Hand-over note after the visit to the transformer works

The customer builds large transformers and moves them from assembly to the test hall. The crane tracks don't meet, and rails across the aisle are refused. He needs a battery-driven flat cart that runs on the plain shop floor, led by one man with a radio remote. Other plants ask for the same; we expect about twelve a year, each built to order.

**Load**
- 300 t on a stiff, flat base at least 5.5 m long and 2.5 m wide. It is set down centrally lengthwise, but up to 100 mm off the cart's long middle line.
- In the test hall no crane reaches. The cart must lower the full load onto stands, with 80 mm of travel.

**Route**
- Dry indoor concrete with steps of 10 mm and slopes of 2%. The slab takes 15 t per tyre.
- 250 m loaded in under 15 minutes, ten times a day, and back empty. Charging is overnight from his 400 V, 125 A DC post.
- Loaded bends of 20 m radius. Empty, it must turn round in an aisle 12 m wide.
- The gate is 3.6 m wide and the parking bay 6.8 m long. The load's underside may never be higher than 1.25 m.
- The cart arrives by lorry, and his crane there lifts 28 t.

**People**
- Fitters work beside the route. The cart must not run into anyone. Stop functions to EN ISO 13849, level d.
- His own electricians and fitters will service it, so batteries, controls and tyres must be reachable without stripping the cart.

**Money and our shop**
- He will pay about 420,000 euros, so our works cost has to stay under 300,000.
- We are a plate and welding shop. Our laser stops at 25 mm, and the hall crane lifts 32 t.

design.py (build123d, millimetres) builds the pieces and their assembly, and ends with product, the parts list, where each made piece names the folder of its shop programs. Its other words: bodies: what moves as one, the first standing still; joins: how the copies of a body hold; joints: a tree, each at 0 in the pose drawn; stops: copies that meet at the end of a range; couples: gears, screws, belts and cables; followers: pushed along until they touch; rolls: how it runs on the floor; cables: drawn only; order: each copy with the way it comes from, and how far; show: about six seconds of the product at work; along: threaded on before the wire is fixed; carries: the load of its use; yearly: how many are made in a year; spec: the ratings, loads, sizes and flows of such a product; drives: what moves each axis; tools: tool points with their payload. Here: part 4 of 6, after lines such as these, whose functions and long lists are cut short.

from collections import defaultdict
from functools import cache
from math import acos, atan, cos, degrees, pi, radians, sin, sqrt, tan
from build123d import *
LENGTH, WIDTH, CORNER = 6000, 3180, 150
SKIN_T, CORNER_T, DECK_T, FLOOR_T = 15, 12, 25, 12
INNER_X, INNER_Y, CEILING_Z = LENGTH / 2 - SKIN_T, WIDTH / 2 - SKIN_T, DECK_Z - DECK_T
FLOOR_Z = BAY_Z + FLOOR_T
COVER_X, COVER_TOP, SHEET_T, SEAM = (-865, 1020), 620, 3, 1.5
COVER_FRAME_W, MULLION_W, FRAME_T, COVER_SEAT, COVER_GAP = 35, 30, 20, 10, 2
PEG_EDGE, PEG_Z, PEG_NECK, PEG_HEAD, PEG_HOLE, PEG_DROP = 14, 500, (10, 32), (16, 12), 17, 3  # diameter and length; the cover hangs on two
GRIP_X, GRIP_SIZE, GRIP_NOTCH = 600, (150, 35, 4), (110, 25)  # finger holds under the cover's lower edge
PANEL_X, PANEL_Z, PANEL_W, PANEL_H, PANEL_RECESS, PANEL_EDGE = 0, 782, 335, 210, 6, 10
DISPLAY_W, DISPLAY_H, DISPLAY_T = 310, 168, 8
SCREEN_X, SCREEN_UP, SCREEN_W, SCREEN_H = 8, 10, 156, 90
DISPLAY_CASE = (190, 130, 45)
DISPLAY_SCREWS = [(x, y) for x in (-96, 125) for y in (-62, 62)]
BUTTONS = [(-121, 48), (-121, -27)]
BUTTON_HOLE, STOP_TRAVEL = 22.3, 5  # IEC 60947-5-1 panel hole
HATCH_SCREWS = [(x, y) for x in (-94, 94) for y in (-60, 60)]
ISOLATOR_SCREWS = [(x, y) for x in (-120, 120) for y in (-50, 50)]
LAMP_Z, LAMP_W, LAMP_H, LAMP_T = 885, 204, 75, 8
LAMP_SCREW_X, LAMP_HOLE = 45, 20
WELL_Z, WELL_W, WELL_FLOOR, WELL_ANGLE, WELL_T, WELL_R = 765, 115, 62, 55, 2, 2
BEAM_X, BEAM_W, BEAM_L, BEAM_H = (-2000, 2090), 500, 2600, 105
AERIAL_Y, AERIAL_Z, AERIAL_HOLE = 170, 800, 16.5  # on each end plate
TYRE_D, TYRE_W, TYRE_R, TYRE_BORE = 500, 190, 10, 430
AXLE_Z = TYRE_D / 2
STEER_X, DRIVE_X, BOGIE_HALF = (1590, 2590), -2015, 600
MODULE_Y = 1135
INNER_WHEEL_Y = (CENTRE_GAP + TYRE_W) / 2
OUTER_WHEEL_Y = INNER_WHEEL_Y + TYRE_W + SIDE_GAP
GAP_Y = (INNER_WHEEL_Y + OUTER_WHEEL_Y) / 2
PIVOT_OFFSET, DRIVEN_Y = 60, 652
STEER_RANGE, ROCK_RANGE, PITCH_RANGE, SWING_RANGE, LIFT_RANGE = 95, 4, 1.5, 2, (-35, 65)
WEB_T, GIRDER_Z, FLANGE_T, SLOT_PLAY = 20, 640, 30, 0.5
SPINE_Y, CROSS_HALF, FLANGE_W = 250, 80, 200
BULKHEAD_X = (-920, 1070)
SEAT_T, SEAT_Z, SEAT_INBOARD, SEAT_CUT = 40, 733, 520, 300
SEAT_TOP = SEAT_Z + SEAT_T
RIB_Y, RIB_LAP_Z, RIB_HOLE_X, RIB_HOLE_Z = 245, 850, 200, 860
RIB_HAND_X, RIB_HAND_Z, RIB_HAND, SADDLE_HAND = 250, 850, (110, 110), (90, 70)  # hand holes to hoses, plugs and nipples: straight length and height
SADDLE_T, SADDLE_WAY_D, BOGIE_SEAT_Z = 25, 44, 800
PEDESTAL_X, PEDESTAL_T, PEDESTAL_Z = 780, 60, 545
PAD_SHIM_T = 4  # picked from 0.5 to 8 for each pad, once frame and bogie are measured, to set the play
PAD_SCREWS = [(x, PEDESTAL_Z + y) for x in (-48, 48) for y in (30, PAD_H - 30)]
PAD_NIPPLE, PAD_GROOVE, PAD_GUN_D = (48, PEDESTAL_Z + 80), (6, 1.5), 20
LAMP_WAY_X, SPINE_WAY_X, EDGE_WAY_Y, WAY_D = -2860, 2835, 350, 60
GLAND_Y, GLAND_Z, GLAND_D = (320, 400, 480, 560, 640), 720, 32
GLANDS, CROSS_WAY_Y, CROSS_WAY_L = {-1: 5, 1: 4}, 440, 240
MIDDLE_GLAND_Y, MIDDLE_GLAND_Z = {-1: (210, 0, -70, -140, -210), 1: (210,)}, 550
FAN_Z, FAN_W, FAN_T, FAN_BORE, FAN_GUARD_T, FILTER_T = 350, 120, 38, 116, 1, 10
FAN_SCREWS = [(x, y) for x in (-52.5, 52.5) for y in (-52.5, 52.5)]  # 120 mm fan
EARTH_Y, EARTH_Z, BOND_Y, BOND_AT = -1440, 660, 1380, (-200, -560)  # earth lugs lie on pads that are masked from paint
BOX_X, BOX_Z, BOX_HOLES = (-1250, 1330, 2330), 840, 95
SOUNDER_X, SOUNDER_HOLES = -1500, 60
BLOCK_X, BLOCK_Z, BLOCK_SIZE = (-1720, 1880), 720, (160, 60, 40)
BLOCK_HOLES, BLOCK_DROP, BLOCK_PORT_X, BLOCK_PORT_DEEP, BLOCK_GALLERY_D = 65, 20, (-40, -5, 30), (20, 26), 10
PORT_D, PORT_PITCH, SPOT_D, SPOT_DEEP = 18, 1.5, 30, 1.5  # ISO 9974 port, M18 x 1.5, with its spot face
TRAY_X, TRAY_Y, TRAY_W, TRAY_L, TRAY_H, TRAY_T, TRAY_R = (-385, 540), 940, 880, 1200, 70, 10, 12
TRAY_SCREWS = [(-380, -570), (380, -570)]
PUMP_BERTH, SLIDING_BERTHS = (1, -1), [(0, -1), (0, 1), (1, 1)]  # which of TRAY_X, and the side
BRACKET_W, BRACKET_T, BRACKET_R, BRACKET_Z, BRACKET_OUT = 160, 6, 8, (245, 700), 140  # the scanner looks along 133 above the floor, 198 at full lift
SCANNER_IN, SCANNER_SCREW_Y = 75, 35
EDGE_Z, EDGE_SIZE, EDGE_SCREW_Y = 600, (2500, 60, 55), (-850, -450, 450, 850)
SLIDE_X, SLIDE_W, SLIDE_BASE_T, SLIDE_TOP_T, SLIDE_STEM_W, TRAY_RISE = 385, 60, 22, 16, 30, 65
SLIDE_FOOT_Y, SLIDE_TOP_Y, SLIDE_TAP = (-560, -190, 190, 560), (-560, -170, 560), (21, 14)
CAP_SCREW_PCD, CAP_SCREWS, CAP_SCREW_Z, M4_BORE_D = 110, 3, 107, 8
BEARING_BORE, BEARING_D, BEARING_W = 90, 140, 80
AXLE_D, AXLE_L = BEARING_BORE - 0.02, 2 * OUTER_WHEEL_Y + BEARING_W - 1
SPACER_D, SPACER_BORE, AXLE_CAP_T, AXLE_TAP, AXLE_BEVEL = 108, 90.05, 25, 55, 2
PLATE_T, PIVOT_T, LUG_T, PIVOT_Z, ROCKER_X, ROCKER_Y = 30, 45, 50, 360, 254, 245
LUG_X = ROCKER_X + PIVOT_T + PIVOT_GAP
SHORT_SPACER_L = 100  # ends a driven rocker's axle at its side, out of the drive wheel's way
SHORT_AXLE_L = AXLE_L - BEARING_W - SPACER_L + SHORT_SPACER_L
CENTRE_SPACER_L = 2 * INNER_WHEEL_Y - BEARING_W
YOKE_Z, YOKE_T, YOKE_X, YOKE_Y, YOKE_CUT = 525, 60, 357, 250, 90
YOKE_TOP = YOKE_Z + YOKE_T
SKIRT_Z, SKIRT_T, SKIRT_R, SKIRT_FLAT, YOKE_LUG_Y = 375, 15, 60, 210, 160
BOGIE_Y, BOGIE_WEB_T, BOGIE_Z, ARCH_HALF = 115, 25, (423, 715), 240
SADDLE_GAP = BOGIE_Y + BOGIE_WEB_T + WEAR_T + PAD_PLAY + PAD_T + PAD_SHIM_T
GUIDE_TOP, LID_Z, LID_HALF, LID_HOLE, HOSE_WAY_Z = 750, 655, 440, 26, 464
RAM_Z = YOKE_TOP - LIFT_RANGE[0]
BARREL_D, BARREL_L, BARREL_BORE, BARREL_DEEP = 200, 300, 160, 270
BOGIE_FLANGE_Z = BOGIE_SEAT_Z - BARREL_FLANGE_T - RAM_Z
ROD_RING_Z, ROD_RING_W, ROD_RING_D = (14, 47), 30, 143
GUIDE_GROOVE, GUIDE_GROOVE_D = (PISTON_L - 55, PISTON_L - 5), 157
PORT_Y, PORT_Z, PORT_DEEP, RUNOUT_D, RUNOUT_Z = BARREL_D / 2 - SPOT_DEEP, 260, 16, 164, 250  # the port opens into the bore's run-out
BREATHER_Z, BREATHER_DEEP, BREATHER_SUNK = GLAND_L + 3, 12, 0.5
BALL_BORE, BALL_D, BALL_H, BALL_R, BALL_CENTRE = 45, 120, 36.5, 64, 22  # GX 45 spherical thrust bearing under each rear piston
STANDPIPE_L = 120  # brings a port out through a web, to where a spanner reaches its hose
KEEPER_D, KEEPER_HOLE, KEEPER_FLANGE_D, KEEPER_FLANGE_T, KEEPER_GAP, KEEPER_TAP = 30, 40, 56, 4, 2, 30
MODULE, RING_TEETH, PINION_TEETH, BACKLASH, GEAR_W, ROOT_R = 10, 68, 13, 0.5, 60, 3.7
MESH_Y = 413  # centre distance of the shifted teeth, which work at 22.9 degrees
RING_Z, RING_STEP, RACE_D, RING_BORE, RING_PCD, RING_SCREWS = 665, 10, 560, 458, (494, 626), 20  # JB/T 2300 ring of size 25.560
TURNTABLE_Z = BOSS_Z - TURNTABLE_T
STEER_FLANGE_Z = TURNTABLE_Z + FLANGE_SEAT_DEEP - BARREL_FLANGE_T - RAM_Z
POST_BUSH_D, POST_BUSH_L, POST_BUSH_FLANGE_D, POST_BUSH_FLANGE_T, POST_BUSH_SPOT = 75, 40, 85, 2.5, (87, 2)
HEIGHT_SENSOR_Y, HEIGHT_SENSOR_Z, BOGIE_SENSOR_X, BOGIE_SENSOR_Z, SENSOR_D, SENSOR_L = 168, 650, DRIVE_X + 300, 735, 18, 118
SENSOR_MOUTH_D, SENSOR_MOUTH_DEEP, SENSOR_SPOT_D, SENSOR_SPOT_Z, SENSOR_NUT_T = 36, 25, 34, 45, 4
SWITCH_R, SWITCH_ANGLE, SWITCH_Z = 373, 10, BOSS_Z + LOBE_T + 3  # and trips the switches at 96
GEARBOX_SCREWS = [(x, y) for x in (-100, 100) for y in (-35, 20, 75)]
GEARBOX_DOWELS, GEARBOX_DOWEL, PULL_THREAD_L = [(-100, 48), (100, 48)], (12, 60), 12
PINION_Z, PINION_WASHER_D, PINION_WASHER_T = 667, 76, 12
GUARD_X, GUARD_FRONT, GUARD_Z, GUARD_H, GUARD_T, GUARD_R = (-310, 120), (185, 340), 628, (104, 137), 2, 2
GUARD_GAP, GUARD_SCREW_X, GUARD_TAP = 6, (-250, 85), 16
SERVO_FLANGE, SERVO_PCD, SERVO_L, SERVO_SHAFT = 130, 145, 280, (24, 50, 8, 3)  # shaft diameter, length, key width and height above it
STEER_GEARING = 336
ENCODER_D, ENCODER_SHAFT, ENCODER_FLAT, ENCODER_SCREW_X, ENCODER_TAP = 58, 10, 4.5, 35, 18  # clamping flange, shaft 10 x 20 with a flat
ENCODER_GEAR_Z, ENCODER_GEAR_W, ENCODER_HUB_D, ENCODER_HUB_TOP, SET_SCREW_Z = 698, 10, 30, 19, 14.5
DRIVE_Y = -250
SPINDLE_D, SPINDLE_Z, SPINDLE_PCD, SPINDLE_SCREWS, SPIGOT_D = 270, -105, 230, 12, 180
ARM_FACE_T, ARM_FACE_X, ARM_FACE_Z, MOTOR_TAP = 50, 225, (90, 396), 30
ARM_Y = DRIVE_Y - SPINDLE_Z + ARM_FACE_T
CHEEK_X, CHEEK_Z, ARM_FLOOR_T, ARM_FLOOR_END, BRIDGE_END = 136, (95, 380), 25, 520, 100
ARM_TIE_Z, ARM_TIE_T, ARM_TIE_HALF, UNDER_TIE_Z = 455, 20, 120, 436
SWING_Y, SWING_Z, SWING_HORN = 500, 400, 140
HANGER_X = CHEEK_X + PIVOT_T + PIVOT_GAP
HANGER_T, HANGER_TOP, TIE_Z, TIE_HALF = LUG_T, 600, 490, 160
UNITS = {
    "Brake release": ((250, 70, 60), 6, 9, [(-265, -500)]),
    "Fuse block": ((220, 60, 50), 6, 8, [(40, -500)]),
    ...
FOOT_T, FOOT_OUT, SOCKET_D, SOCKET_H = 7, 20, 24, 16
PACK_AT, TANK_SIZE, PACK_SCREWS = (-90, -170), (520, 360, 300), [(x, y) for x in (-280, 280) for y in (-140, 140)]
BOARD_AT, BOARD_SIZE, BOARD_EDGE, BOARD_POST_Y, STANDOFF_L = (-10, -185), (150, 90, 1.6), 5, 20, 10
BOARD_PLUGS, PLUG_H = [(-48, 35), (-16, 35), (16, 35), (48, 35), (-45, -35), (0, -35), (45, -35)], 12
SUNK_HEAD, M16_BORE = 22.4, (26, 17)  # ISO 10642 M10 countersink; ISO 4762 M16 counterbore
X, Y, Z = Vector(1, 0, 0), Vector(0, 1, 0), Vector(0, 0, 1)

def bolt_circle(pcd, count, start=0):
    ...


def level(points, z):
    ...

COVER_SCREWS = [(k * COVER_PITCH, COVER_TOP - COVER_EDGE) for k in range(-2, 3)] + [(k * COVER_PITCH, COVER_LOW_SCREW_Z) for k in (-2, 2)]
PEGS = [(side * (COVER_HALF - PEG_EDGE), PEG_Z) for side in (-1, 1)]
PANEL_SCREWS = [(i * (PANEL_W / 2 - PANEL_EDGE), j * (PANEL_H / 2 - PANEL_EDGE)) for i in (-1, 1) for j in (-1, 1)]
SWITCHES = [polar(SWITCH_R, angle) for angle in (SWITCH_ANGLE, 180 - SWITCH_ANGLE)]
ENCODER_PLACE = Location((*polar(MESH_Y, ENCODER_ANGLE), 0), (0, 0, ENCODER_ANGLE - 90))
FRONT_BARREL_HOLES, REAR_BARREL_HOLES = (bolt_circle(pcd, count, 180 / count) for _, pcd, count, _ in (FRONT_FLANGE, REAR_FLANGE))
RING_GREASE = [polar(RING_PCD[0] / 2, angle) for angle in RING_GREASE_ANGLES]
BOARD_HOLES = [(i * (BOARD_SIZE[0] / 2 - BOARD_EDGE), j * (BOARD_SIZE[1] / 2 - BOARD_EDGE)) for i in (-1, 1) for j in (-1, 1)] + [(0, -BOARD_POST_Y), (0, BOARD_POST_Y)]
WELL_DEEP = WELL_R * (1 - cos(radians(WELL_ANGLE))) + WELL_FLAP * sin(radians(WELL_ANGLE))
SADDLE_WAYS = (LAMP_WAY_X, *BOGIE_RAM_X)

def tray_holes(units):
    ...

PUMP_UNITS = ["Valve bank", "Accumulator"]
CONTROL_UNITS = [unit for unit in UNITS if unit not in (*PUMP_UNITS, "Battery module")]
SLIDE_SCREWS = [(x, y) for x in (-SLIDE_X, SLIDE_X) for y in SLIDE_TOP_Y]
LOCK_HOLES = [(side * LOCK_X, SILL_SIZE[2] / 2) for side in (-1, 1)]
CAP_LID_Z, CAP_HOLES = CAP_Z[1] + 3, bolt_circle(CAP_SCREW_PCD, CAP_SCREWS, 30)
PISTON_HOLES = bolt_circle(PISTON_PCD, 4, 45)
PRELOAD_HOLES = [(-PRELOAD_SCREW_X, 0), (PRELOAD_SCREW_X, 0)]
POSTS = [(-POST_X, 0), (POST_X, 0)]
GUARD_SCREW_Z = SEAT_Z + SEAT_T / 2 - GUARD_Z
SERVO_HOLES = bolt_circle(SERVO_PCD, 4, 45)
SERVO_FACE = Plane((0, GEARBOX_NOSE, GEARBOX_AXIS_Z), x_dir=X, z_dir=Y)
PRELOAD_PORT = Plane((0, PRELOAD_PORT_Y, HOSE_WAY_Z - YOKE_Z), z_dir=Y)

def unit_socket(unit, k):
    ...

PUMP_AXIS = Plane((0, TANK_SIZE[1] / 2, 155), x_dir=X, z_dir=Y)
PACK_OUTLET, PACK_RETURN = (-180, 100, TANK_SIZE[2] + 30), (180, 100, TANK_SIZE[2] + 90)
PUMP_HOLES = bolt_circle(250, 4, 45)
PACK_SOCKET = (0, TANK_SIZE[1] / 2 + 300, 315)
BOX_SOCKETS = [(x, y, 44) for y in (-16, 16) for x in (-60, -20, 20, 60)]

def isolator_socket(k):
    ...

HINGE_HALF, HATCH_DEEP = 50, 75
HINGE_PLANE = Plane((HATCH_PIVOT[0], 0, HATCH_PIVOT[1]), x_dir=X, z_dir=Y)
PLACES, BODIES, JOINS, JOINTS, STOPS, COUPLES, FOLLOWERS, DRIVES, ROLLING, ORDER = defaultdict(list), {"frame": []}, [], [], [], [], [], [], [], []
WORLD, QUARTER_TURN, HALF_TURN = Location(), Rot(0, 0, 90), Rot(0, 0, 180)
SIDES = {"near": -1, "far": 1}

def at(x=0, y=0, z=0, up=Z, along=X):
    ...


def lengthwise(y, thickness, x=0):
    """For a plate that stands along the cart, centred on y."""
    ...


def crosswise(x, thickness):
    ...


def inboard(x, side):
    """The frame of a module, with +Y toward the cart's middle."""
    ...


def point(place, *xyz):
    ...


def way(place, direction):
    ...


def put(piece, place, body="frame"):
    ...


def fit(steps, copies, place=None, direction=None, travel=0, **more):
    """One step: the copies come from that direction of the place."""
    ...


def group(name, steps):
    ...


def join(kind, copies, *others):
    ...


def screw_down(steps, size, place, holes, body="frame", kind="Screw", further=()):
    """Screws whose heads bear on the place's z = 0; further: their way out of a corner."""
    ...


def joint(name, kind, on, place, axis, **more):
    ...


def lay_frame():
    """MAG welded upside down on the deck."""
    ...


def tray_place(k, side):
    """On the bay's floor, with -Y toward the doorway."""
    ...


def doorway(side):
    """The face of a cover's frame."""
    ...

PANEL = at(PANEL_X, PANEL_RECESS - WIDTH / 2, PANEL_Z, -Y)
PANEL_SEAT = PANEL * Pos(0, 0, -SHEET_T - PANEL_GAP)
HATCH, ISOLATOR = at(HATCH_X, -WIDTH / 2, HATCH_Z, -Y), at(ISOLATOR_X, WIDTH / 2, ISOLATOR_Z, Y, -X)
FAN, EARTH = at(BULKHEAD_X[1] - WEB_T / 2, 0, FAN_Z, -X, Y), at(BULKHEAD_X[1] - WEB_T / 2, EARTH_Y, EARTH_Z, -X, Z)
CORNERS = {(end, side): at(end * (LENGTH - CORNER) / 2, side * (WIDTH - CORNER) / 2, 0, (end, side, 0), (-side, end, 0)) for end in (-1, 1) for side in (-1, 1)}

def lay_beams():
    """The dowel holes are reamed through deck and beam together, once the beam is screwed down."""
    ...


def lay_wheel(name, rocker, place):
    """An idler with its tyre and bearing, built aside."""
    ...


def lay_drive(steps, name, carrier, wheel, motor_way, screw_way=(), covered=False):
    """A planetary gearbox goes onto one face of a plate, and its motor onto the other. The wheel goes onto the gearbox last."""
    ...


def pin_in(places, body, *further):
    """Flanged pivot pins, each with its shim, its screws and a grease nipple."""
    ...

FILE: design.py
def lay_rocker(name, carrier, lift, module, stops, driven=False):
    """A rocking frame with four wheels, pinned under its yoke or bogie. A driven one has three idlers, and room for a drive wheel."""
    turns, steps, pair = (module, module * HALF_TURN), [], []
    pivot = module * Pos(0, PIVOT_OFFSET * driven, PIVOT_Z)
    joint(name, "hinge", carrier, pivot, X, range=[-ROCK_RANGE, ROCK_RANGE], after={lift: LIFT_RANGE[0]}, holds_by="load")
    if driven:
        ends = [put("Driven rocker end", module * crosswise(s * (ROCKER_X + PIVOT_T / 2), PIVOT_T), name) for s in (1, -1)]
    else:
        ends = [put("Rocker end", turn * at(ROCKER_X, up=X, along=Y), name) for turn in turns]
    sides = [put("Rocker side", turn * lengthwise(-GAP_Y, PLATE_T), name) for turn in turns]
    fit(steps, ends[0])
    fit(steps, sides, module, -X, 30)
    fit(steps, ends[1], module, -X, 50)
    join("weld", sides, *ends)
    if driven:
        join("weld", fit(steps, put("Rocker face", module * at(0, DRIVEN_Y - SPINDLE_Z, 0, Y, -X), name), module, Y, 30), *ends)
    for s, end in zip((1, -1), ends):
        join("press", fit(steps, put("Pivot bush", pivot * at(s * (ROCKER_X + PIVOT_T), 0, 0, s * X, s * Y), name), module, s * X, 50), end)
    for k, angle in enumerate((-ROCK_RANGE, ROCK_RANGE)):
        STOPS.append({"joint": name, "at": angle, "between": [sides[k] if "skirt" in stops[k] else ends[0], stops[k]]})

    axles = [turn * at(0, 0, AXLE_Z, -Y) for turn in turns]
    inner = [lay_wheel(f"{name} wheel {k + 2}", name, axle * Pos(0, 0, INNER_WHEEL_Y))[0] for k, axle in enumerate(axles)]
    fit(pair, put("Centre spacer", axles[0] * Pos(0, 0, -CENTRE_SPACER_L / 2), name))
    for axle, wheel in zip(axles, inner):
        fit(pair, wheel, axle, Z, 100)
    fit(steps, group(f"{name} inner wheels", pair), module, -Z, 520)
    for axle, spacer in zip(axles, ("Wheel spacer", "Short spacer" if driven else "Wheel spacer")):
        fit(steps, put(spacer, axle * Pos(0, 0, INNER_WHEEL_Y + BEARING_W / 2), name), axle, Z, 110)
    fit(steps, put("Short axle", axles[0] * Pos(0, 0, (AXLE_L - SHORT_AXLE_L) / 2), name) if driven else put("Axle", axles[0], name), axles[0], Z, 700)

    def clamp(end):
        fit(steps, put("Axle cap", end, name), end, Z, 60)
        screw_down(steps, "M20x60", end * Pos(0, 0, AXLE_CAP_T), [(0, 0)], name)

    for n, axle in zip((1, 4), axles):
        hub, body = axle * Pos(0, 0, OUTER_WHEEL_Y), f"{name} wheel {n}"
        if driven and n == 4:
            clamp(axle * Pos(0, 0, INNER_WHEEL_Y + BEARING_W / 2 + SHORT_SPACER_L))
            continue
        wheel, core = lay_wheel(body, name, hub)
        fit(steps, wheel, axle, Z, 150)
        clamp(hub * Pos(0, 0, BEARING_W / 2))
        cap = put("Hub cap", hub, body)
        join("press", cap, core)
        if n == 1:
            covered = []
            fit(covered, cap)
            join("press", fit(covered, put("Wheel cover", hub * Pos(0, 0, TYRE_W / 2), body), hub, -Z, 60), cap)
            cap = group(f"{name} cover", covered)
        fit(steps, cap, axle, Z, 55)
        fit(steps, put("Cap lid", hub, body), axle, Z, 10)
        screw_down(steps, "M4x10", hub * Pos(0, 0, CAP_SCREW_Z), CAP_HOLES, body)
    fit(ORDER, group(name, steps), module, -Z, 520)
    pin_in([pivot * at(s * (LUG_X + LUG_T), 0, 0, s * X, s * Y) for s in (1, -1)], carrier)


def lay_ram(name, kind, module, fixed, moving):
    place, rod, steps = module * Pos(0, 0, RAM_Z), module * Pos(0, 0, YOKE_TOP), []
    gland = fit(steps, put("Ram gland", place, fixed))
    fit(steps, put("Wiper", place, fixed), place, -Z, 20)
    for z in ROD_RING_Z:
        fit(steps, put("Rod ring", place * Pos(0, 0, z), fixed), in_place="opened")
    piston = fit(steps, put(f"{kind} piston", rod, moving), place, Z, 180)
    fit(steps, put("Piston seal", rod, moving), place, Z, 80)
    fit(steps, put("Guide ring", rod * Pos(0, 0, GUIDE_GROOVE[0]), moving), in_place="opened")
    body = fit(steps, put(f"{kind} barrel", place, fixed), place, Z, BARREL_DEEP)
    fit(steps, put("Breather", place * at(0, BREATHER_SUNK - BARREL_D / 2, BREATHER_Z, -Y), fixed), place, -Y, 15)
    # 230 bar on the piston, 260 at the relief valve; its "brake" is the check valve that holds the oil
    DRIVES.append({"joint": moving, "by": [body, piston], "rated": 462000, "peak": 522000, "speed": 3, "brake": True})
    return group(name, steps)


def lay_steering(name, module, seat):
    """Slewing ring, gear motor, encoder, turntable, ram, yoke and rocker of one front module."""
    steer, lift, pinion, rotor, encoder = (f"{name} {part}" for part in ("steer", "lift", "pinion", "steering rotor", "encoder"))
    joint(steer, "hinge", "frame", module * Pos(0, 0, RING_Z), Z, range=[-STEER_RANGE, STEER_RANGE])
    joint(lift, "slide", steer, module * Pos(0, 0, RAM_Z), -Z, range=list(LIFT_RANGE))
    gearbox, below = module * Pos(0, MESH_Y, SEAT_TOP), lambda z: module * at(0, 0, z, -Z, -X)
    face = gearbox * Location(SERVO_FACE)
    joint(pinion, "hinge", "frame", gearbox, Z)
    joint(rotor, "hinge", "frame", face, Z)
    _, output, sun = fit(ORDER, [put("Gearbox case", gearbox), put("Gearbox output", gearbox, pinion), put("Gearbox input", face, rotor)],
                         path=[way(module, 245 * Y), way(module, -420 * Z)])
    screw_down(ORDER, "M16x60", below(SEAT_Z) * Pos(0, MESH_Y), GEARBOX_SCREWS)
    join("press", fit(ORDER, [put("Gearbox dowel", module * Pos(x, MESH_Y + y, SEAT_Z)) for x, y in GEARBOX_DOWELS], module, -Z, 70), seat)
    for x, y in RING_GREASE:
        fit(ORDER, put("Grease nipple", module * Pos(x, y, SEAT_TOP)), path=[[0, 0, 25], way(module, Vector(-x, -y)), [0, 0, -400]])
    stator, shaft, _ = fit(ORDER, [put("Servo stator", face), put("Servo rotor", face, rotor), put("Servo brake", face)], path=[way(module, 55 * Y), way(module, -420 * Z)])
    screw_down(ORDER, "M8x25", face * Pos(0, 0, 12), SERVO_HOLES, further=[way(module, SERVO_L * Y), [0, 0, -420]])
    _, ring = fit(ORDER, [put("Slewing ring inner", module * Pos(0, 0, RING_Z)), put("Slewing ring outer", module * Pos(0, 0, RING_Z), steer)], module, -Z, 200)
    screw_down(ORDER, "M16x70", below(RING_Z + RING_STEP + M16_BORE[1]), bolt_circle(RING_PCD[0], RING_SCREWS))
    gear = fit(ORDER, put("Pinion", module * Pos(0, MESH_Y, PINION_Z) * QUARTER_TURN, pinion), module, -Z, 160)
    fit(ORDER, put("Pinion washer", module * Pos(0, MESH_Y, PINION_Z - PINION_WASHER_T), pinion), module, -Z, 100)
    screw_down(ORDER, "M16x45", below(PINION_Z - PINION_WASHER_T), [(0, MESH_Y)], pinion)
    reader = module * ENCODER_PLACE * Pos(0, 0, SEAT_Z)
    joint(encoder, "hinge", "frame", reader, Z)
    fit(ORDER, [put("Encoder", reader), put("Encoder shaft", reader, encoder)], module, -Z, 250)
    screw_down(ORDER, "M5x16", reader * at(0, 0, -5, -Z), [(-ENCODER_SCREW_X, 0), (ENCODER_SCREW_X, 0)])
    follower = fit(ORDER, put("Encoder gear", reader * Pos(0, 0, ENCODER_GEAR_Z - SEAT_Z) * QUARTER_TURN, encoder), module, -Z, 150)
    fit(ORDER, put("Set screw", reader * at(0, ENCODER_FLAT + 10, ENCODER_GEAR_Z + SET_SCREW_Z - SEAT_Z, Y), encoder), path=[way(reader, 90 * Y), [0, 0, -150]])
    fit(ORDER, [put("Limit switch", module * Pos(x, y, SWITCH_Z)) for x, y in SWITCHES], module, -Z, 230)
    fit(ORDER, [put("Sensor nut", module * Pos(x, y, SEAT_Z - SENSOR_NUT_T)) for x, y in SWITCHES], module, -Z, 130)
    COUPLES.extend([{"follows": pinion, "drive": steer, "ratio": -RING_TEETH / PINION_TEETH, "between": [gear, ring]},
                    {"follows": encoder, "drive": steer, "ratio": -RING_TEETH / PINION_TEETH, "between": [follower, ring]},
                    {"follows": rotor, "drive": pinion, "ratio": STEER_GEARING, "between": [sun, output], "unit": True}])
    # 12 N m at 3000 rpm, 85% through the gearbox and the ring; four loaded tyres take 14 kN m to turn on the spot, 20 on the roughest floor
    DRIVES.append({"joint": steer, "by": [stator, shaft], "rated": 17700, "peak": 24000, "speed": 10, "brake": True})

    ram = lay_ram(f"{name} ram", "Front", module, steer, lift)
    steps = []
    table = fit(steps, put("Turntable", module * Pos(0, 0, TURNTABLE_Z), steer))
    join("press", fit(steps, [put("Post bush", below(TURNTABLE_Z + POST_BUSH_SPOT[1]) * Pos(x, y), steer) for x, y in POSTS], module, -Z, 50), table)
    fit(steps, ram, module, -Z, 310)
    screw_down(steps, "M12x60", below(RAM_Z + STEER_FLANGE_Z), FRONT_BARREL_HOLES, steer)
    fit(steps, put("Burst valve", module * at(0, PORT_Y, RAM_Z + PORT_Z, Y), steer), module, Y, 20)
    fit(steps, put("Height sensor", module * Pos(0, HEIGHT_SENSOR_Y, HEIGHT_SENSOR_Z), steer), module, Z, 140)
    fit(steps, put("Sensor nut", module * Pos(0, HEIGHT_SENSOR_Y, TURNTABLE_Z + SENSOR_SPOT_Z), steer), module, Z, 120)
    fit(ORDER, group(f"{name} turntable", steps), module, -Z, 400)
    screw_down(ORDER, "M16x50", below(TURNTABLE_Z + M16_BORE[1]), bolt_circle(RING_PCD[1], RING_SCREWS), steer)

    steps, turns = [], (module, module * HALF_TURN)
    plate = fit(steps, put("Yoke plate", module * Pos(0, 0, YOKE_Z), lift))
    lugs = fit(steps, [put("Yoke lug", turn * at(LUG_X, up=X, along=Y), lift) for turn in turns], module, -Z, 50)
    skirts = fit(steps, [put("Yoke skirt", turn * at(0, -GAP_Y - SKIRT_T / 2, SKIRT_Z, Y, -X), lift) for turn in turns], module, -Z, 260)
    join("weld", lugs + skirts, plate)
    join("weld", skirts, *lugs)
    join("press", fit(steps, [put("Guide post", module * Pos(x, y, YOKE_TOP), lift) for x, y in POSTS], module, Z, 60), plate)
    fit(ORDER, group(f"{name} yoke", steps), module, -Z, 250)
    screw_down(ORDER, "M16x90", below(YOKE_Z), PISTON_HOLES, lift)
    lay_rocker(f"{name} rock", lift, lift, module, skirts)
    fit(ORDER, put("Gear guard", module * Pos(0, 0, GUARD_Z)), path=[[0, 0, -35], way(module, 240 * Y), [0, 0, -730]])
    screw_down(ORDER, "M6x12", module * at(0, SEAT_INBOARD + GUARD_T, GUARD_Z + GUARD_SCREW_Z, Y), [(x, 0) for x in GUARD_SCREW_X], further=[[0, 0, -750]])


def guarded_port(steps, port, body, clear):
    """A standpipe goes in through a web, and the burst valve onto its end."""
    for piece, z, travel in (("Standpipe", 0, clear), ("Burst valve", STANDPIPE_L, 20)):
        fit(steps, put(piece, port * Pos(0, 0, z), body), path=[way(port, travel * Z), [0, 0, -400]])


def lay_bogie(name, bogie):
    """Two rams on one oil line share the load of an arched girder with two rockers, one of them driven; the drive arm swings between them."""
    lift, preload, rams = f"{name} lift", f"{name} preload", [f"{name} ram {k}" for k in (1, 2)]
    turns, modules = (WORLD, HALF_TURN), [bogie * Pos(x, 0) for x in (-BOGIE_HALF, BOGIE_HALF)]
    joint(lift, "turn-slide", "frame", Pos(bogie.position + (YOKE_TOP + BALL_CENTRE) * Z), -Z, about=[0, 1, 0],
          range={"slide": list(LIFT_RANGE), "turn": [-PITCH_RANGE, PITCH_RANGE]}, after={f"{lift}.slide": LIFT_RANGE[0] / 2})
    guided = JOINTS[-1]
    for shim in (bogie * Pos(x, 0) * turn * at(0, SADDLE_GAP, up=-Y) for x in (-PEDESTAL_X, PEDESTAL_X) for turn in turns):
        pad = shim * Pos(0, 0, PAD_SHIM_T)
        fit(ORDER, put("Pad shim", shim), WORLD, -Z, 250)
        fit(ORDER, put("Guide pad", pad), WORLD, -Z, 250)
        screw_down(ORDER, "M12x45", shim * at(0, 0, -SADDLE_T, -Z), [(x, -y) for x, y in PAD_SCREWS], further=[[0, 0, -250]])
        fit(ORDER, put("Grease nipple", pad * at(*PAD_NIPPLE, 0, -Z)), path=[way(pad, -55 * Z), [0, 0, -250]])
    for module, moving in zip(modules, rams):
        joint(moving, "slide", "frame", module * Pos(0, 0, RAM_Z), -Z, range=list(LIFT_RANGE))
        ram = lay_ram(moving, "Rear", module, "frame", moving)
        fit(ORDER, ram, module, -Z, 400)
        screw_down(ORDER, "M16x60", module * at(0, 0, RAM_Z + BOGIE_FLANGE_Z, -Z), REAR_BARREL_HOLES)
        guarded_port(ORDER, module * at(0, PORT_Y, RAM_Z + PORT_Z, Y), "frame", STANDPIPE_L)
    fit(ORDER, put("Height sensor", Pos(BOGIE_SENSOR_X, bogie.position.Y, BOGIE_SENSOR_Z)), bogie, -Z, 330)
    fit(ORDER, put("Sensor nut", Pos(BOGIE_SENSOR_X, bogie.position.Y, BOGIE_SEAT_Z - SENSOR_NUT_T)), bogie, -Z, 270)

    steps = []
    base = fit(steps, put("Bogie base", bogie * Pos(0, 0, YOKE_Z), lift))
    lugs = fit(steps, [*(put("Offset lug", modules[0] * crosswise(s * (LUG_X + LUG_T / 2), LUG_T), lift) for s in (-1, 1)),
                       *(put("Bogie lug", modules[1] * turn * at(LUG_X, up=X, along=Y), lift) for turn in turns)], bogie, -Z, 50)
    stiffeners = fit(steps, [put("Bogie stiffener", bogie * crosswise(x, PLATE_T), lift) for x in (-PEDESTAL_X, PEDESTAL_X)], bogie, Z, 30)
    webs = [fit(steps, put("Bogie web", bogie * lengthwise(s * (BOGIE_Y + BOGIE_WEB_T / 2), BOGIE_WEB_T), lift), bogie, s * Y, 30) for s in (-1, 1)]
    lid = fit(steps, put("Bogie lid", bogie * Pos(0, 0, LID_Z), lift), bogie, Z, 110)
    hangers = fit(steps, [put("Arm hanger", bogie * crosswise(s * (HANGER_X + HANGER_T / 2), HANGER_T), lift) for s in (-1, 1)], bogie, Y, 30)
    tie = fit(steps, put("Hanger tie", bogie * Pos(0, 0, TIE_Z), lift), bogie, Z, 280)
    join("weld", lugs + stiffeners + webs, base)
    join("weld", [*lugs, *stiffeners, lid], *webs)
    join("weld", [*hangers, tie], webs[1])
    join("weld", hangers, tie)
    for s, turn, web in zip((-1, 1), turns, webs):
        plates = [put("Wear plate", bogie * turn * at(x, -BOGIE_Y - BOGIE_WEB_T, up=-Y), lift) for x in (-PEDESTAL_X, PEDESTAL_X)]
        join("weld", fit(steps, plates, bogie, s * Y, 20), web)
    join("snap", fit(steps, put("Saddle grommet", bogie * at(0, BOGIE_Y, HOSE_WAY_Z, Y), lift), path=[way(bogie, 40 * Y), [0, 0, -230]]), webs[1])
    jack = bogie * Pos(0, 0, YOKE_Z)
    cylinder = fit(steps, [put("Preload barrel", jack, lift), put("Preload plunger", jack, preload)], bogie, -Z, 260)
    screw_down(steps, "M12x80", bogie * Pos(0, 0, YOKE_TOP), PRELOAD_HOLES, lift, further=[[0, 0, 170]])
    guarded_port(steps, jack * Location(PRELOAD_PORT), lift, 80)
    for module, moving in zip(modules, rams):
        bearing = fit(steps, [put("Ball washer", module * Pos(0, 0, YOKE_TOP), moving), put("Seat washer", module * Pos(0, 0, YOKE_TOP), lift)], bogie, Z, 210)
        FOLLOWERS.append({"joint": moving, "between": bearing, "toward": 1})
    guided["holds_by"] = bearing  # the oil in both rams holds it, through their thrust bearings
    fit(ORDER, group(f"{name} bogie", steps), bogie, -Z, 400)
    for k, (module, moving) in enumerate(zip(modules, rams)):
        fit(ORDER, put("Keeper", module * Pos(0, 0, YOKE_Z - KEEPER_GAP), moving), bogie, -Z, 300)
        screw_down(ORDER, "M12x60", module * at(0, 0, YOKE_Z - KEEPER_GAP - KEEPER_FLANGE_T, -Z), [(0, 0)], moving)
        lay_rocker(f"{name} rock {k + 1}", lift, f"{lift}.slide", module, webs, driven=k == 0)

    swing, steps = f"{name} swing", []
    joint(swing, "hinge", lift, bogie * Pos(0, SWING_Y, SWING_Z), X, range=[-SWING_RANGE, SWING_RANGE], after={f"{lift}.slide": LIFT_RANGE[0]}, holds_by="load")
    joint(preload, "slide", lift, jack, -Z, range=[-19, 21])
    face = fit(steps, put("Arm face", bogie * at(0, ARM_Y - ARM_FACE_T, 0, Y, -X), swing))
    cheeks = fit(steps, [put("Arm cheek", bogie * crosswise(s * (CHEEK_X + PIVOT_T / 2), PIVOT_T), swing) for s in (-1, 1)], bogie, Y, 30)
    floor = fit(steps, put("Arm floor", bogie * Pos(0, 0, CHEEK_Z[0]), swing), bogie, -Z, 50)
    bridge = fit(steps, put("Arm bridge", bogie * Pos(0, 0, CHEEK_Z[1]), swing), bogie, Z, 130)
    arm_tie = fit(steps, put("Arm tie", bogie * Pos(0, SWING_Y, ARM_TIE_Z), swing), bogie, Z, 40)
    join("weld", [face, floor, bridge, arm_tie], *cheeks)
    join("weld", [floor, bridge], face)
    for s, cheek in zip((-1, 1), cheeks):
        join("press", fit(steps, put("Pivot bush", bogie * at(s * (CHEEK_X + PIVOT_T), SWING_Y, SWING_Z, s * X, s * Y), swing), bogie, s * X, 50), cheek)
    lay_drive(steps, f"{name} drive", swing, bogie * at(0, DRIVE_Y, AXLE_Z, -Y), [830 * Z], covered=True)
    fit(ORDER, group(f"{name} drive arm", steps), bogie, -Z, 520)
    pin_in([bogie * at(s * (HANGER_X + HANGER_T), SWING_Y, SWING_Z, s * X, s * Y) for s in (-1, 1)], lift, [0, 0, 90], way(bogie, 400 * Y), [0, 0, -600])
    STOPS.extend({"joint": swing, "at": angle, "between": [cheeks[0], tie]} for angle in (-SWING_RANGE, SWING_RANGE))
    FOLLOWERS.append({"joint": preload, "between": [cylinder[1], bridge], "toward": 1})
    # This wheel bears its share of the load by the rocker alone, so it drives and brakes with no oil in the preload cylinder.
    lay_drive(ORDER, f"{name} inner drive", f"{name} rock 1", modules[0] * at(0, DRIVEN_Y, AXLE_Z, -Y), [90 * Z, -520 * Y], [way(bogie, 600 * Y), [0, 0, -520]])


def on_spine(x, side, z, along=X):
    return at(x, side * (SPINE_Y + WEB_T / 2), z, side * Y, along)


def oil_block(end, side):
    """Its inlet looks toward the bay."""
    return on_spine(BLOCK_X[end > 0], side, BLOCK_Z, -end * X) * Pos(0, -BLOCK_DROP)

def oil_inlet(end, side):
    return oil_block(end, side) * at(BLOCK_SIZE[0] / 2 - SPOT_DEEP, 0, BLOCK_SIZE[2] / 2, X, Y)


def gland(end, side, k):
    """Side 0 is the row under the spine."""
    y, z = (side * GLAND_Y[k], GLAND_Z) if side else (MIDDLE_GLAND_Y[end][k], MIDDLE_GLAND_Z)
    return at(BULKHEAD_X[end > 0] + end * WEB_T / 2, y, z, end * X, Y)


def bond_lug(end, side):
    """Inside a bulkhead, with its barrel down."""
    return at(BULKHEAD_X[end > 0] - end * WEB_T / 2, side * BOND_Y, EARTH_Z, -end * X, -Z)


def aerial(end):
    return at(end * LENGTH / 2, end * AERIAL_Y, AERIAL_Z, end * X, Y)


def scanner(end):
    return (WORLD if end > 0 else HALF_TURN) * Pos(INNER_X - SCANNER_IN, 0, BRACKET_Z[0])


def lay_grommets():
    """Each cable way that is used is lined; a grommet is pushed in along its place's Z."""
    def line(piece, place, wall, *further):
        join("snap", fit(ORDER, put(piece, place), path=[way(place, 60 * Z), *further, [0, 0, -450]]), wall)

    for k, side in enumerate((-1, 1)):
        for row, x in enumerate(STEER_X):
            for hand, rib in [(-1, 0), (1, 0), (1, 1)][:2 + row]:
                toward = 1 - 2 * rib
                piece, along, z = ("Rib trim", RIB_HAND_X, RIB_HAND_Z) if hand == 2 * row - 1 else ("Rib grommet", RIB_HOLE_X, RIB_HOLE_Z)
                place = at(x + hand * along, side * (MODULE_Y - toward * (RIB_Y + WEB_T / 2)), z, side * toward * Y)
                line(piece, place, f"Seat rib-{2 * k + rib + 1}", [-hand * along, side * toward * 150, 0])
        line("Rib grommet", at(-side * SPINE_WAY_X, side * (SPINE_Y - WEB_T / 2), GLAND_Z, side * Y), f"Spine web-{k + 1}")
        for piece, x, web in [*(("Saddle grommet", x, 0) for x in SADDLE_WAYS), ("Saddle grommet", LAMP_WAY_X, 1), ("Saddle trim", BOGIE_SENSOR_X, 0)]:
            out = side * (2 * web - 1)
            line(piece, at(x, side * MODULE_Y + out * SADDLE_GAP, RAM_Z + PORT_Z, out * Y), f"Saddle web-{2 * k + web + 1}")
        for piece, x in zip(("Rear cross web", "Front cross web"), BEAM_X):
            for n, hand in enumerate((-1, 1)):
                line("Edge trim", at(x + hand * (CROSS_HALF - WEB_T / 2), side * CROSS_WAY_Y, GLAND_Z, hand * X, Y), f"{piece}-{n + 1}")


def seal(kind, seat, frame, screws):
    """Foam tape on a frame, and a washer stuck at each screw as the stop that sets its squeeze."""
    copies = [put(f"{kind} gasket", seat), *(put(f"{kind} washer", seat * Pos(x, y)) for x, y in screws)]
    join("glue", [fit(ORDER, copies[0], seat, Z, 20), *fit(ORDER, copies[1:], seat, Z, 20)], frame)


def lay_fittings():
    """What is screwed to the painted frame before the running gear goes in."""
    down = lambda place, travel: {"path": [way(place, travel * Z), [0, 0, -450]]}
    for box in (on_spine(x, side, BOX_Z) for x in BOX_X for side in (-1, 1)):
        fit(ORDER, put("Input box", box), **down(box, 60))
        screw_down(ORDER, "M6x20", box * Pos(0, 0, FOOT_T), [(-BOX_HOLES, 0), (BOX_HOLES, 0)])
    for horn_place in (on_spine(SOUNDER_X, side, BOX_Z) for side in (-1, 1)):
        fit(ORDER, put("Sounder", horn_place), **down(horn_place, 20))
        screw_down(ORDER, "M6x20", horn_place * Pos(0, 0, FOOT_T), [(-SOUNDER_HOLES, 0), (SOUNDER_HOLES, 0)])
    for (end, side), face in CORNERS.items():
        block = oil_block(end, side)
        steps, top = [], block * Pos(0, 0, BLOCK_SIZE[2])
        fit(steps, put("Oil block", block))
        fit(steps, put("Hose fitting", oil_inlet(end, side)), block, X, 20)
        fit(steps, [put("Pressure sensor" if k == 1 else "Hose fitting", top * Pos(x, 0, -SPOT_DEEP)) for k, x in enumerate(BLOCK_PORT_X)], block, Z, 20)
        fit(ORDER, group(f"oil block {len(PLACES['Oil block'])}", steps), **down(block, 30))
        screw_down(ORDER, "M8x55", top, [(-BLOCK_HOLES, BLOCK_DROP), (BLOCK_HOLES, BLOCK_DROP)])
        fit(ORDER, [put("Cable gland", gland(end, side, k)) for k in range(GLANDS[end])], WORLD, end * X, 25)
        lamp, stop = face * Pos(0, LAMP_Z), face * Pos(0, WELL_Z, -WELL_DEEP)
        fit(ORDER, put("Lamp", lamp), face, Z, 30)
        screw_down(ORDER, "M4x16", lamp * at(0, 0, -CORNER_T, -Z), [(-LAMP_SCREW_X, 0), (LAMP_SCREW_X, 0)], further=[way(face, -35 * Z), [0, 0, -350]])
        name = f"stop button {len(PLACES['Lamp'])}"
        button = fit(ORDER, [put("Stop button", stop), put("Stop button head", stop, name)], face, Z, 60)
        joint(name, "slide", "frame", stop, -Z, range=[0, STOP_TRAVEL], holds_by=button)
        fit(ORDER, put("Stop contacts", stop), path=[way(face, -25 * Z), [0, 0, -350]])
    for end, turn in ((1, WORLD), (-1, HALF_TURN)):
        fit(ORDER, put("Scanner", scanner(end)), WORLD, -Z, 30)
        screw_down(ORDER, "M6x16", scanner(end) * Pos(0, 0, BRACKET_T), [(0, -SCANNER_SCREW_Y), (0, SCANNER_SCREW_Y)])
        edge = turn * at(LENGTH / 2, 0, EDGE_Z, X, Y)
        fit(ORDER, put("Contact edge", edge), edge, Z, 30)
        screw_down(ORDER, "M6x25", edge * at(0, 0, -SKIN_T, -Z), [(y, 0) for y in EDGE_SCREW_Y])
        fit(ORDER, put("Aerial", aerial(end)), WORLD, end * X, 40)
        fit(ORDER, put("Aerial nut", aerial(end) * at(0, 0, -SKIN_T, -Z)), path=[[-end * 30, 0, 0], [0, 0, -450]])
        fit(ORDER, [put("Cable gland", gland(end, 0, k)) for k in range(len(MIDDLE_GLAND_Y[end]))], WORLD, end * X, 25)
    housing, door, _ = fit(ORDER, [put("Hatch housing", HATCH), put("Hatch door", HATCH, "hatch"), put("Charging inlet", HATCH * Pos(0, 0, 4 - SKIN_T - HATCH_DEEP))],
                           path=[[0, 40, 0], [0, 0, -400], [0, -200, 0]])
    screw_down(ORDER, "M5x10", HATCH * at(0, 0, -SKIN_T - 4, -Z), HATCH_SCREWS, further=[[0, 80, 0], [0, 0, -400], [0, -200, 0]])
    joint("hatch", "hinge", "frame", HATCH * Location(HINGE_PLANE), -Z, range=[0, 119], holds_by=[housing, door])
    STOPS.extend([{"joint": "hatch", "at": 0, "between": [door, housing]}, {"joint": "hatch", "at": 119, "between": [door, "Near side-1"]}])
    switch = fit(ORDER, [put("Isolator", ISOLATOR), put("Isolator handle", ISOLATOR, "isolator")], path=[[0, -40, 0], [0, 0, -400], [200, 0, 0], [0, 200, 0]])
    screw_down(ORDER, "M5x10", ISOLATOR * at(0, 0, -SKIN_T - 4, -Z), ISOLATOR_SCREWS, further=[[0, -120, 0], [0, 0, -400], [0, 200, 0]])
    joint("isolator", "hinge", "frame", ISOLATOR, Z, range=[0, 90], holds_by=switch)
    doorwards = [[-150, 0, 0], [0, WIDTH / 2 + FAN_W, 0]]
    fit(ORDER, [put("Fan frame", FAN), put("Fan rotor", FAN, "fan")], path=doorwards)
    fit(ORDER, put("Fan guard", FAN * Pos(0, 0, FAN_T)), path=doorwards)
    screw_down(ORDER, "M4x45", FAN * Pos(0, 0, FAN_T + FAN_GUARD_T), FAN_SCREWS, further=doorwards)
    joint("fan", "hinge", "frame", FAN, Z)
    for end, x in zip((-1, 1), BULKHEAD_X):
        vent = at(x + end * WEB_T / 2, 0, FAN_Z, end * X, Y)
        fit(ORDER, put("Vent filter", vent), vent, Z, 20)
        screw_down(ORDER, "M4x16", vent * Pos(0, 0, FILTER_T), FAN_SCREWS)
    for lug in (EARTH, *(bond_lug(*corner) for corner in CORNERS)):
        doorwards = [way(lug, 150 * Z), [0, 0, -250], [0, 260 if lug.position.Y > 0 else -260, 0]]
        fit(ORDER, put("Earth lug", lug), path=doorwards)
        screw_down(ORDER, "M8x16", lug * Pos(0, 0, 2), [(0, 0)], further=doorwards)
    seal("Panel", PANEL_SEAT, "Panel frame-1", PANEL_SCREWS)
    steps = []
    fit(steps, put("Panel plate", PANEL * Pos(0, 0, -SHEET_T)))
    fit(steps, [put("Display case", PANEL), put("Display glass", PANEL * Pos(SCREEN_X, SCREEN_UP, DISPLAY_T - 3))], PANEL, Z, 70)
    screw_down(steps, "M4x8", PANEL * at(0, 0, -SHEET_T, -Z), DISPLAY_SCREWS)
    fit(steps, [put(piece, PANEL * Pos(x, y, DISPLAY_T)) for piece, (x, y) in zip(("Red button", "White button"), BUTTONS)], PANEL, Z, 55)
    fit(steps, [put("Button nut", PANEL * Pos(x, y, -SHEET_T)) for x, y in BUTTONS], PANEL, -Z, 45)
    fit(ORDER, group("control panel", steps), PANEL, Z, 80)
    screw_down(ORDER, "M5x12", PANEL, PANEL_SCREWS, kind="Button screw")


def tray_lug(k, side):
    """Its barrel looks toward the nearer bulkhead."""
    bed = tray_place(k, side) * Pos(*BOND_AT, TRAY_T + TRAY_RISE * ((k, side) in SLIDING_BERTHS))
    return at(*bed.position, along=(2 * k - 1) * X)


def lay_slides(steps, berth, tray_copy):
    """What lets a tray draw out."""
    join("weld", fit(steps, put("Tray front", berth * at(0, -TRAY_L / 2, 0, -Y)), berth, -Y, 20), tray_copy)
    for x in (-SLIDE_X, SLIDE_X):
        fit(steps, [put(piece, berth * Pos(x, 0)) for piece in ("Slide base", "Slide top")], berth, -Z, 20)
    screw_down(steps, "M8x20", berth * Pos(0, 0, TRAY_RISE + TRAY_T), SLIDE_SCREWS)


def lay_bay():
    """Four trays go in from the sides. Slides are screwed to the floor from underneath, and their trays are locked to the sills."""
    trays = [("Control tray", SLIDING_BERTHS[0], CONTROL_UNITS), ("Pump tray", PUMP_BERTH, PUMP_UNITS), *(("Battery tray", berth, ["Battery module"]) for berth in SLIDING_BERTHS[1:])]
    for piece, (k, side), units in trays:
        berth, steps, slides = tray_place(k, side), [], (k, side) in SLIDING_BERTHS
        name, top = fit(steps, put(piece, berth * Pos(0, 0, TRAY_RISE * slides))), berth * Pos(0, 0, TRAY_RISE * slides + TRAY_T)
        if slides:
            lay_slides(steps, berth, name)
        fit(steps, put("Earth lug", tray_lug(k, side)), top, Z, 150)
        screw_down(steps, "M8x10", tray_lug(k, side) * Pos(0, 0, 2), [(0, 0)])
        for unit in units:
            fit(steps, [put(unit, top * Pos(x, y)) for x, y in UNITS[unit][3]], top, Z, 150)
            screw_down(steps, f"M{UNITS[unit][1]}x16", top * Pos(0, 0, FOOT_T), [(x, y) for x, y, _ in tray_holes([unit])])
        if piece == "Control tray":
            board = top * Pos(*BOARD_AT, STANDOFF_L)
            fit(steps, [put("Standoff", board * Pos(x, y, -STANDOFF_L)) for x, y in BOARD_HOLES], top, Z, 20)
            fit(steps, put("Relay board", board), top, Z, 150)
            screw_down(steps, "M4x8", board * Pos(0, 0, BOARD_SIZE[2]), BOARD_HOLES)
        if piece == "Pump tray":
            fit(steps, [put("Oil tank", top * Pos(*PACK_AT)), put("Pump motor", top * Pos(*PACK_AT))], top, Z, 150)
            screw_down(steps, "M12x35", top * Pos(*PACK_AT) * Location(PUMP_AXIS) * Pos(0, 0, 16), PUMP_HOLES, further=[way(top, 400 * Y)])
            screw_down(steps, "M8x16", top * Pos(*PACK_AT, FOOT_T), PACK_SCREWS)
            fit(steps, [put("Pressure sensor", vessel * Pos(*unit_socket("Accumulator", 2))) for vessel in PLACES["Accumulator"]], top, Z, 330)
        fit(ORDER, group(name.lower(), steps), berth, -Y, 100 + TRAY_L)
        if slides:
            screw_down(ORDER, "M10x30", berth * at(0, 0, -FLOOR_T, -Z, -X), [(x, y) for x in (-SLIDE_X, SLIDE_X) for y in SLIDE_FOOT_Y], kind="Sunk screw")
            screw_down(ORDER, "M10x25", berth * at(0, -TRAY_L / 2 - TRAY_T, 0, -Y), LOCK_HOLES)
        else:
            screw_down(ORDER, "M10x20", top, TRAY_SCREWS)
    for side in (-1, 1):
        seat = doorway(side)
        seal("Cover", seat, f"Cover frame-{(side + 3) // 2}", COVER_SCREWS)
        back, steps = seat * Pos(0, 0, COVER_GAP), []
        cover = fit(steps, put("Access cover", back))
        join("weld", fit(steps, [put("Cover peg", back * at(x, z, 0, -Z)) for x, z in PEGS], back, -Z, 20), cover)
        join("weld", fit(steps, [put("Cover grip", back * at(s * GRIP_X, FLOOR_Z, -GRIP_SIZE[1] / 2, Y)) for s in (-1, 1)], back, -Z, 20), cover)
        fit(ORDER, group(cover.lower(), steps), path=[way(seat, 9 * Z), [0, 0, PEG_DROP], way(seat, 45 * Z)])
        screw_down(ORDER, "M10x16", seat * Pos(0, 0, COVER_GAP + SHEET_T), COVER_SCREWS, kind="Button screw")


lay_frame()
lay_beams()
lay_grommets()
lay_fittings()
for side_name, side_sign in SIDES.items():
    lay_bogie(f"rear {side_name}", inboard(DRIVE_X, side_sign))
    for row, row_x in zip(("middle", "front"), STEER_X):
        lay_steering(f"{row} {side_name}", inboard(row_x, side_sign), f"Steering seat-{(side_sign + 3) // 2}")
lay_bay()


# ---------------------------------------------------------------- cables and hoses
# The ties and clips that hold them along their way aren't drawn

CABLES = []
CORE, MOTOR_CABLE, SERVO_CABLE = (14, "orange rubber"), (22, "orange rubber"), (14, "orange rubber")
BUS, LEAD, EARTH_CORE, COAX = (10, "dark grey rubber"), (5, "yellow rubber"), (8, "green rubber"), (10, "black rubber")
HOSE, PUMP_HOSE = (14, "black rubber"), (20, "black rubber")  # DN 6 and DN 12; beyond the partition they are in one length, in a burst sleeve
BEND = 4  # radius, in diameters
UNDER_SERVO_Z, WRAP_R, WRAP_FREE, SENSOR_WRAP_Z = 765, 200, 150, 830
TIE_DROP, ROCKER_BOW = (50, 40, 70), 140  # a driven rocker's leads turn back, aside and down to their last tie, and bow out from there


def cable(kind, *route):
    """A cable along corner points. A body's name in the route starts a new run, which moves with that body.
    From the frame's last tie or grommet the cable hangs free: up to where it enters a drive arm, or else to its end."""
    (d, finish), runs, nodes = kind, [("frame", [])], []
    for item in route:
        runs.append((item, [])) if isinstance(item, str) else runs[-1][1].append(Vector(*item))
    for body, corners in runs:
        legs = [(b - a).normalized() for a, b in zip(corners, corners[1:])]
        nodes.append((body, corners[0], legs[0]))
        for corner, before, after in zip(corners[1:], legs, legs[1:]):
            if (cut := BEND * d * tan(radians(before.get_angle(after)) / 2)) > 0.5:
                nodes += [(body, corner - before * cut, before), (body, corner + after * cut, after)]
        nodes.append((body, corners[-1], legs[-1]))
    CABLES.append({"d": d, "finish": finish, "through": [[body, [round(v, 1) for v in p], [round(v, 3) for v in heading]] for body, p, heading in nodes]})


def over(p, z):
    return p[0], p[1], z


def stub(place, x, y, z, length):
    """The straight end of a cable, into a socket that looks along its place's Z."""
    return [point(place, x, y, z + length), point(place, x, y, z)]


def plug(unit, k, copy=0):
    own = {"Relay board": level(BOARD_PLUGS, PLUG_H), "Oil tank": (PACK_OUTLET, PACK_RETURN, PACK_SOCKET), "Pressure sensor": [(0, 0, 62)]}
    return point(PLACES[unit][copy], *(own[unit][k] if unit in own else unit_socket(unit, k)))


def through_gland(end, side, k):
    return stub(gland(end, side, k), 0, 0, 50, -180)


def rise(start, z, ending):
    """From a plug in the bay up to the height z, and across to where the cable ends."""
    return [start, over(start, z), *([over(ending[0], z)] if z != ending[0][2] else []), *ending]


def box_plug(box, side, column, row):
    """Row 1 is the upper one."""
    x, y, z = BOX_SOCKETS[column]
    return stub(on_spine(BOX_X[box], side, BOX_Z), x, side * y * row, z, 60)


def block_port(end, side, k, length):
    return stub(oil_block(end, side), BLOCK_PORT_X[k], 0, BLOCK_SIZE[2] - SPOT_DEEP + (62 if k == 1 else 24), length)[::-1]


def isolator_plug(k):
    return stub(ISOLATOR * Location(isolator_socket(k)), 0, 0, 0, 20)


def inlet_plug(x, y, length):
    return stub(HATCH, x, y, -SKIN_T - HATCH_DEEP, -length)


# Each end is a unit, its socket and its copy; the last number is the height at which the cable crosses the bay.
# Those that stay on one sliding tray pass under the doorway's head; the others are unplugged before the tray is drawn out.
BAY_WIRING = [
    (CORE, ("Battery module", 3, 0), ("Battery module", 0, 1), 545),
    (CORE, ("Battery module", 3, 1), ("Battery module", 0, 2), 565),
    (CORE, ("Battery module", 3, 3), ("Battery module", 0, 4), 545),
    (CORE, ("Battery module", 3, 4), ("Battery module", 0, 5), 565),
    (LEAD, ("Battery module", 2, 0), ("Battery module", 1, 1), 525),
    (LEAD, ("Battery module", 2, 1), ("Battery module", 1, 2), 510),
    (LEAD, ("Battery module", 2, 2), ("Battery module", 1, 3), 590),
    (LEAD, ("Battery module", 2, 3), ("Battery module", 1, 4), 530),
    (LEAD, ("Battery module", 2, 4), ("Battery module", 1, 5), 520),
    (CORE, ("Main fuse", 1), ("Battery block", 5), 340),
    (CORE, ("Battery block", 2), ("Contactor", 1, 0), 380),
    (CORE, ("Battery block", 6), ("Contactor", 3, 1), 395),
    (CORE, ("Battery block", 4), ("Contactor", 3, 2), 380),
    (CORE, ("Battery block", 7), ("Contactor", 2, 3), 355),
    (CORE, ("Contactor", 0, 0), ("Bus block", 4), 395),
    (CORE, ("Contactor", 0, 1), ("Bus block", 6), 355),
    (BUS, ("Battery block", 0), ("Bus block", 5), 550),
    (MOTOR_CABLE, ("Bus block", 8), ("Inverter", 3, 0), 540),
    (MOTOR_CABLE, ("Bus block", 0), ("Inverter", 0, 1), 560),
    (MOTOR_CABLE, ("Bus block", 9), ("Inverter", 0, 2), 530),
    (MOTOR_CABLE, ("Bus block", 1), ("Inverter", 2, 3), 535),
    (MOTOR_CABLE, ("Bus block", 3), ("Inverter", 0, 4), 530),
    (BUS, ("Bus block", 2), ("Steering drive", 3, 0), 360),
    (BUS, ("Bus block", 7), ("Steering drive", 2, 1), 380),
    (MOTOR_CABLE, ("Inverter", 3, 2), ("Oil tank", 2), 615),
    (PUMP_HOSE, ("Oil tank", 0), ("Valve bank", 0), 550),
    (PUMP_HOSE, ("Oil tank", 1), ("Valve bank", 7), 630),
    (HOSE, ("Valve bank", 8), ("Accumulator", 0, 0), 575),
    (HOSE, ("Valve bank", 9), ("Accumulator", 0, 1), 605),
    (BUS, ("Converter", 0), ("Relay board", 0), 350),
    (CORE, ("Converter", 1), ("Fuse block", 2), 435),
    (BUS, ("Fuse block", 4), ("Inverter", 2, 0), 480),
    (BUS, ("Fuse block", 6), ("Inverter", 5, 1), 570),
    (BUS, ("Fuse block", 3), ("Inverter", 5, 2), 525),
    (BUS, ("Fuse block", 7), ("Inverter", 0, 3), 570),
    (BUS, ("Fuse block", 0), ("Inverter", 1, 4), 485),
    (BUS, ("Inverter", 1, 1), ("Brake release", 1), 570),
    (BUS, ("Inverter", 0, 0), ("Brake release", 2), 535),
    (BUS, ("Inverter", 2, 4), ("Brake release", 6), 515),
    (BUS, ("Inverter", 1, 3), ("Brake release", 4), 490),
    (BUS, ("Fuse block", 1), ("Steering drive", 5, 0), 395),
    (BUS, ("Fuse block", 5), ("Steering drive", 1, 1), 365),
    (LEAD, ("Relay board", 5), ("Vehicle controller", 0), 315),
    (BUS, ("Relay board", 6), ("Safety controller", 0), 400),
    (LEAD, ("Relay board", 2), ("Contactor", 2, 0), 320),
    (LEAD, ("Relay board", 3), ("Contactor", 1, 1), 330),
    (LEAD, ("Relay board", 1), ("Inverter", 3, 1), 460),
    (LEAD, ("Relay board", 4), ("Valve bank", 2), 555),
    (LEAD, ("Contactor", 3, 0), ("Safety controller", 4), 415),
    (LEAD, ("Contactor", 2, 1), ("Safety controller", 1), 350),
    (LEAD, ("Charge controller", 3), ("Contactor", 0, 2), 420),
    (LEAD, ("Charge controller", 1), ("Contactor", 1, 2), 500),
    (LEAD, ("Charge controller", 4), ("Contactor", 1, 3), 340),
    (LEAD, ("Charge controller", 5), ("Contactor", 0, 3), 320),
    (LEAD, ("Charge controller", 2), ("Safety controller", 8), 410),
    (BUS, ("Vehicle controller", 1), ("Steering drive", 5, 1), 345),
    (BUS, ("Steering drive", 0, 1), ("Steering drive", 4, 0), 440),
    (BUS, ("Steering drive", 2, 0), ("Inverter", 2, 2), 555),
    (BUS, ("Inverter", 4, 2), ("Inverter", 3, 4), 520),
    (BUS, ("Inverter", 5, 4), ("Inverter", 3, 3), 510),
    (BUS, ("Inverter", 4, 3), ("Inverter", 4, 0), 525),
    (BUS, ("Inverter", 1, 0), ("Inverter", 2, 1), 565),
    (LEAD, ("Vehicle controller", 3), ("Safety controller", 5), 330),
    (LEAD, ("Vehicle controller", 8), ("Battery module", 2, 5), 550),
    (LEAD, ("Vehicle controller", 2), ("Battery block", 3), 375),
    (BUS, ("Vehicle controller", 6), ("Valve bank", 3), 575),
    (LEAD, ("Radio receiver", 1), ("Safety controller", 3), 320),
    (LEAD, ("Pressure sensor", 0, 4), ("Safety controller", 6), 640),
    (LEAD, ("Pressure sensor", 0, 5), ("Safety controller", 10), 595),
]
# From a plug to the isolator, the fan, the display, its two buttons and the charging inlet
WALL_WIRING = [
    (CORE, ("Battery module", 0, 0), isolator_plug(6), 590),
    (CORE, ("Battery module", 3, 2), isolator_plug(5), 580),
    (CORE, ("Battery module", 0, 3), isolator_plug(1), 545),
    (CORE, ("Battery module", 3, 5), isolator_plug(0), 625),
    (BUS, ("Converter", 2), isolator_plug(4), 485),
    (CORE, ("Main fuse", 0), isolator_plug(3), 540),
    (CORE, ("Battery block", 1), isolator_plug(2), 485),
    (LEAD, ("Vehicle controller", 4), stub(FAN * at(0, 0, FAN_T / 2, -X, Y), 40, 0, FAN_W / 2, 30), 585),
    (BUS, ("Vehicle controller", 7), stub(PANEL, SCREEN_X, 0, -DISPLAY_CASE[2] - 12, -80), 690),
    (LEAD, ("Vehicle controller", 5), stub(PANEL, *BUTTONS[0], DISPLAY_T - 45, -60), PANEL_Z + BUTTONS[0][1]),
    (LEAD, ("Vehicle controller", 9), stub(PANEL, *BUTTONS[1], DISPLAY_T - 45, -40), 445),
    (CORE, ("Contactor", 2, 2), inlet_plug(-17, 0, 110), 660),
    (CORE, ("Contactor", 3, 3), inlet_plug(17, 0, 110), 580),
    (LEAD, ("Charge controller", 0), inlet_plug(0, -30, 50), 555),
]
# From a plug to each gland of a corner, or of the row under the spine
CORNER_WIRING = {
    (-1, -1): [(HOSE, ("Valve bank", 4), 720), (BUS, ("Safety controller", 9), 620), (BUS, ("Brake release", 3), 720),
               (MOTOR_CABLE, ("Inverter", 4, 1), 535), (HOSE, ("Accumulator", 1, 0), 570)],
    (-1, 1): [(HOSE, ("Valve bank", 1), 520), (BUS, ("Safety controller", 2), 585), (BUS, ("Brake release", 5), 475),
              (MOTOR_CABLE, ("Inverter", 5, 0), 540), (HOSE, ("Accumulator", 1, 1), 565)],
    (1, -1): [(HOSE, ("Valve bank", 6), 530), (BUS, ("Safety controller", 11), 625), (SERVO_CABLE, ("Steering drive", 3, 1), 600),
              (SERVO_CABLE, ("Steering drive", 4, 1), 600)],
    (1, 1): [(HOSE, ("Valve bank", 5), 525), (BUS, ("Safety controller", 7), 550), (SERVO_CABLE, ("Steering drive", 1, 0), 600),
             (SERVO_CABLE, ("Steering drive", 0, 0), 500)],
    (-1, 0): [(COAX, ("Radio receiver", 0), 460), (BUS, ("Brake release", 8), 450), (MOTOR_CABLE, ("Inverter", 4, 4), 550),
              (MOTOR_CABLE, ("Inverter", 5, 3), 550), (BUS, ("Brake release", 7), 450)],
    (1, 0): [(COAX, ("Radio receiver", 2), 550)],
}


def feed(end, side, k, *route):
    """A cable or hose from the bay, through its gland and on along the route."""
    kind, start, z = CORNER_WIRING[end, side][k]
    cable(kind, *rise(plug(*start), z, through_gland(end, side, k)), *route)


def wire_corner(end, side, box, column, pressure_plug):
    """The oil block's hose, its pressure sensor and the bus. Gives the first lengths of the leads from lamp, stop button, and scanner or contact edge."""
    inlet, face = oil_inlet(end, side), CORNERS[end, side]
    feed(end, side, 0, point(gland(end, side, 0), 0, 0, 450), *stub(inlet, 0, 0, 24, 80))
    x, _, z = (socket := box_plug(box, side, column, -1))[0]
    feed(end, side, 1, (x, side * GLAND_Y[1], GLAND_Z), (x, side * GLAND_Y[1], z), socket[1])
    port, socket = block_port(end, side, 1, 50), box_plug(box, side, *pressure_plug)
    cable(LEAD, *port, over(port[1], UNDER_SERVO_Z + 16), (socket[0][0], port[1][1], UNDER_SERVO_Z + 16), *socket)
    lamp = stub(face, 0, LAMP_Z, -CORNER_T - 10, -60)[::-1]
    stop = [point(face, 0, z, -WELL_DEEP - 40) for z in (WELL_Z + 19, LAMP_Z - 30)]
    if side == end:
        guard = [(end * x, side * EDGE_WAY_Y, z) for x, z in ((LENGTH / 2, EDGE_Z), (INNER_X - 40, EDGE_Z), (SPINE_WAY_X, GLAND_Z))]
    else:
        socket, out = point(scanner(end), -69, 0, -30), point(scanner(end), -110, 0, -30)
        guard = [socket, out, over(out, GLAND_Z), (end * SPINE_WAY_X, side * (SPINE_Y - 80), GLAND_Z), (end * SPINE_WAY_X, side * EDGE_WAY_Y, GLAND_Z)]
    return lamp, stop, guard
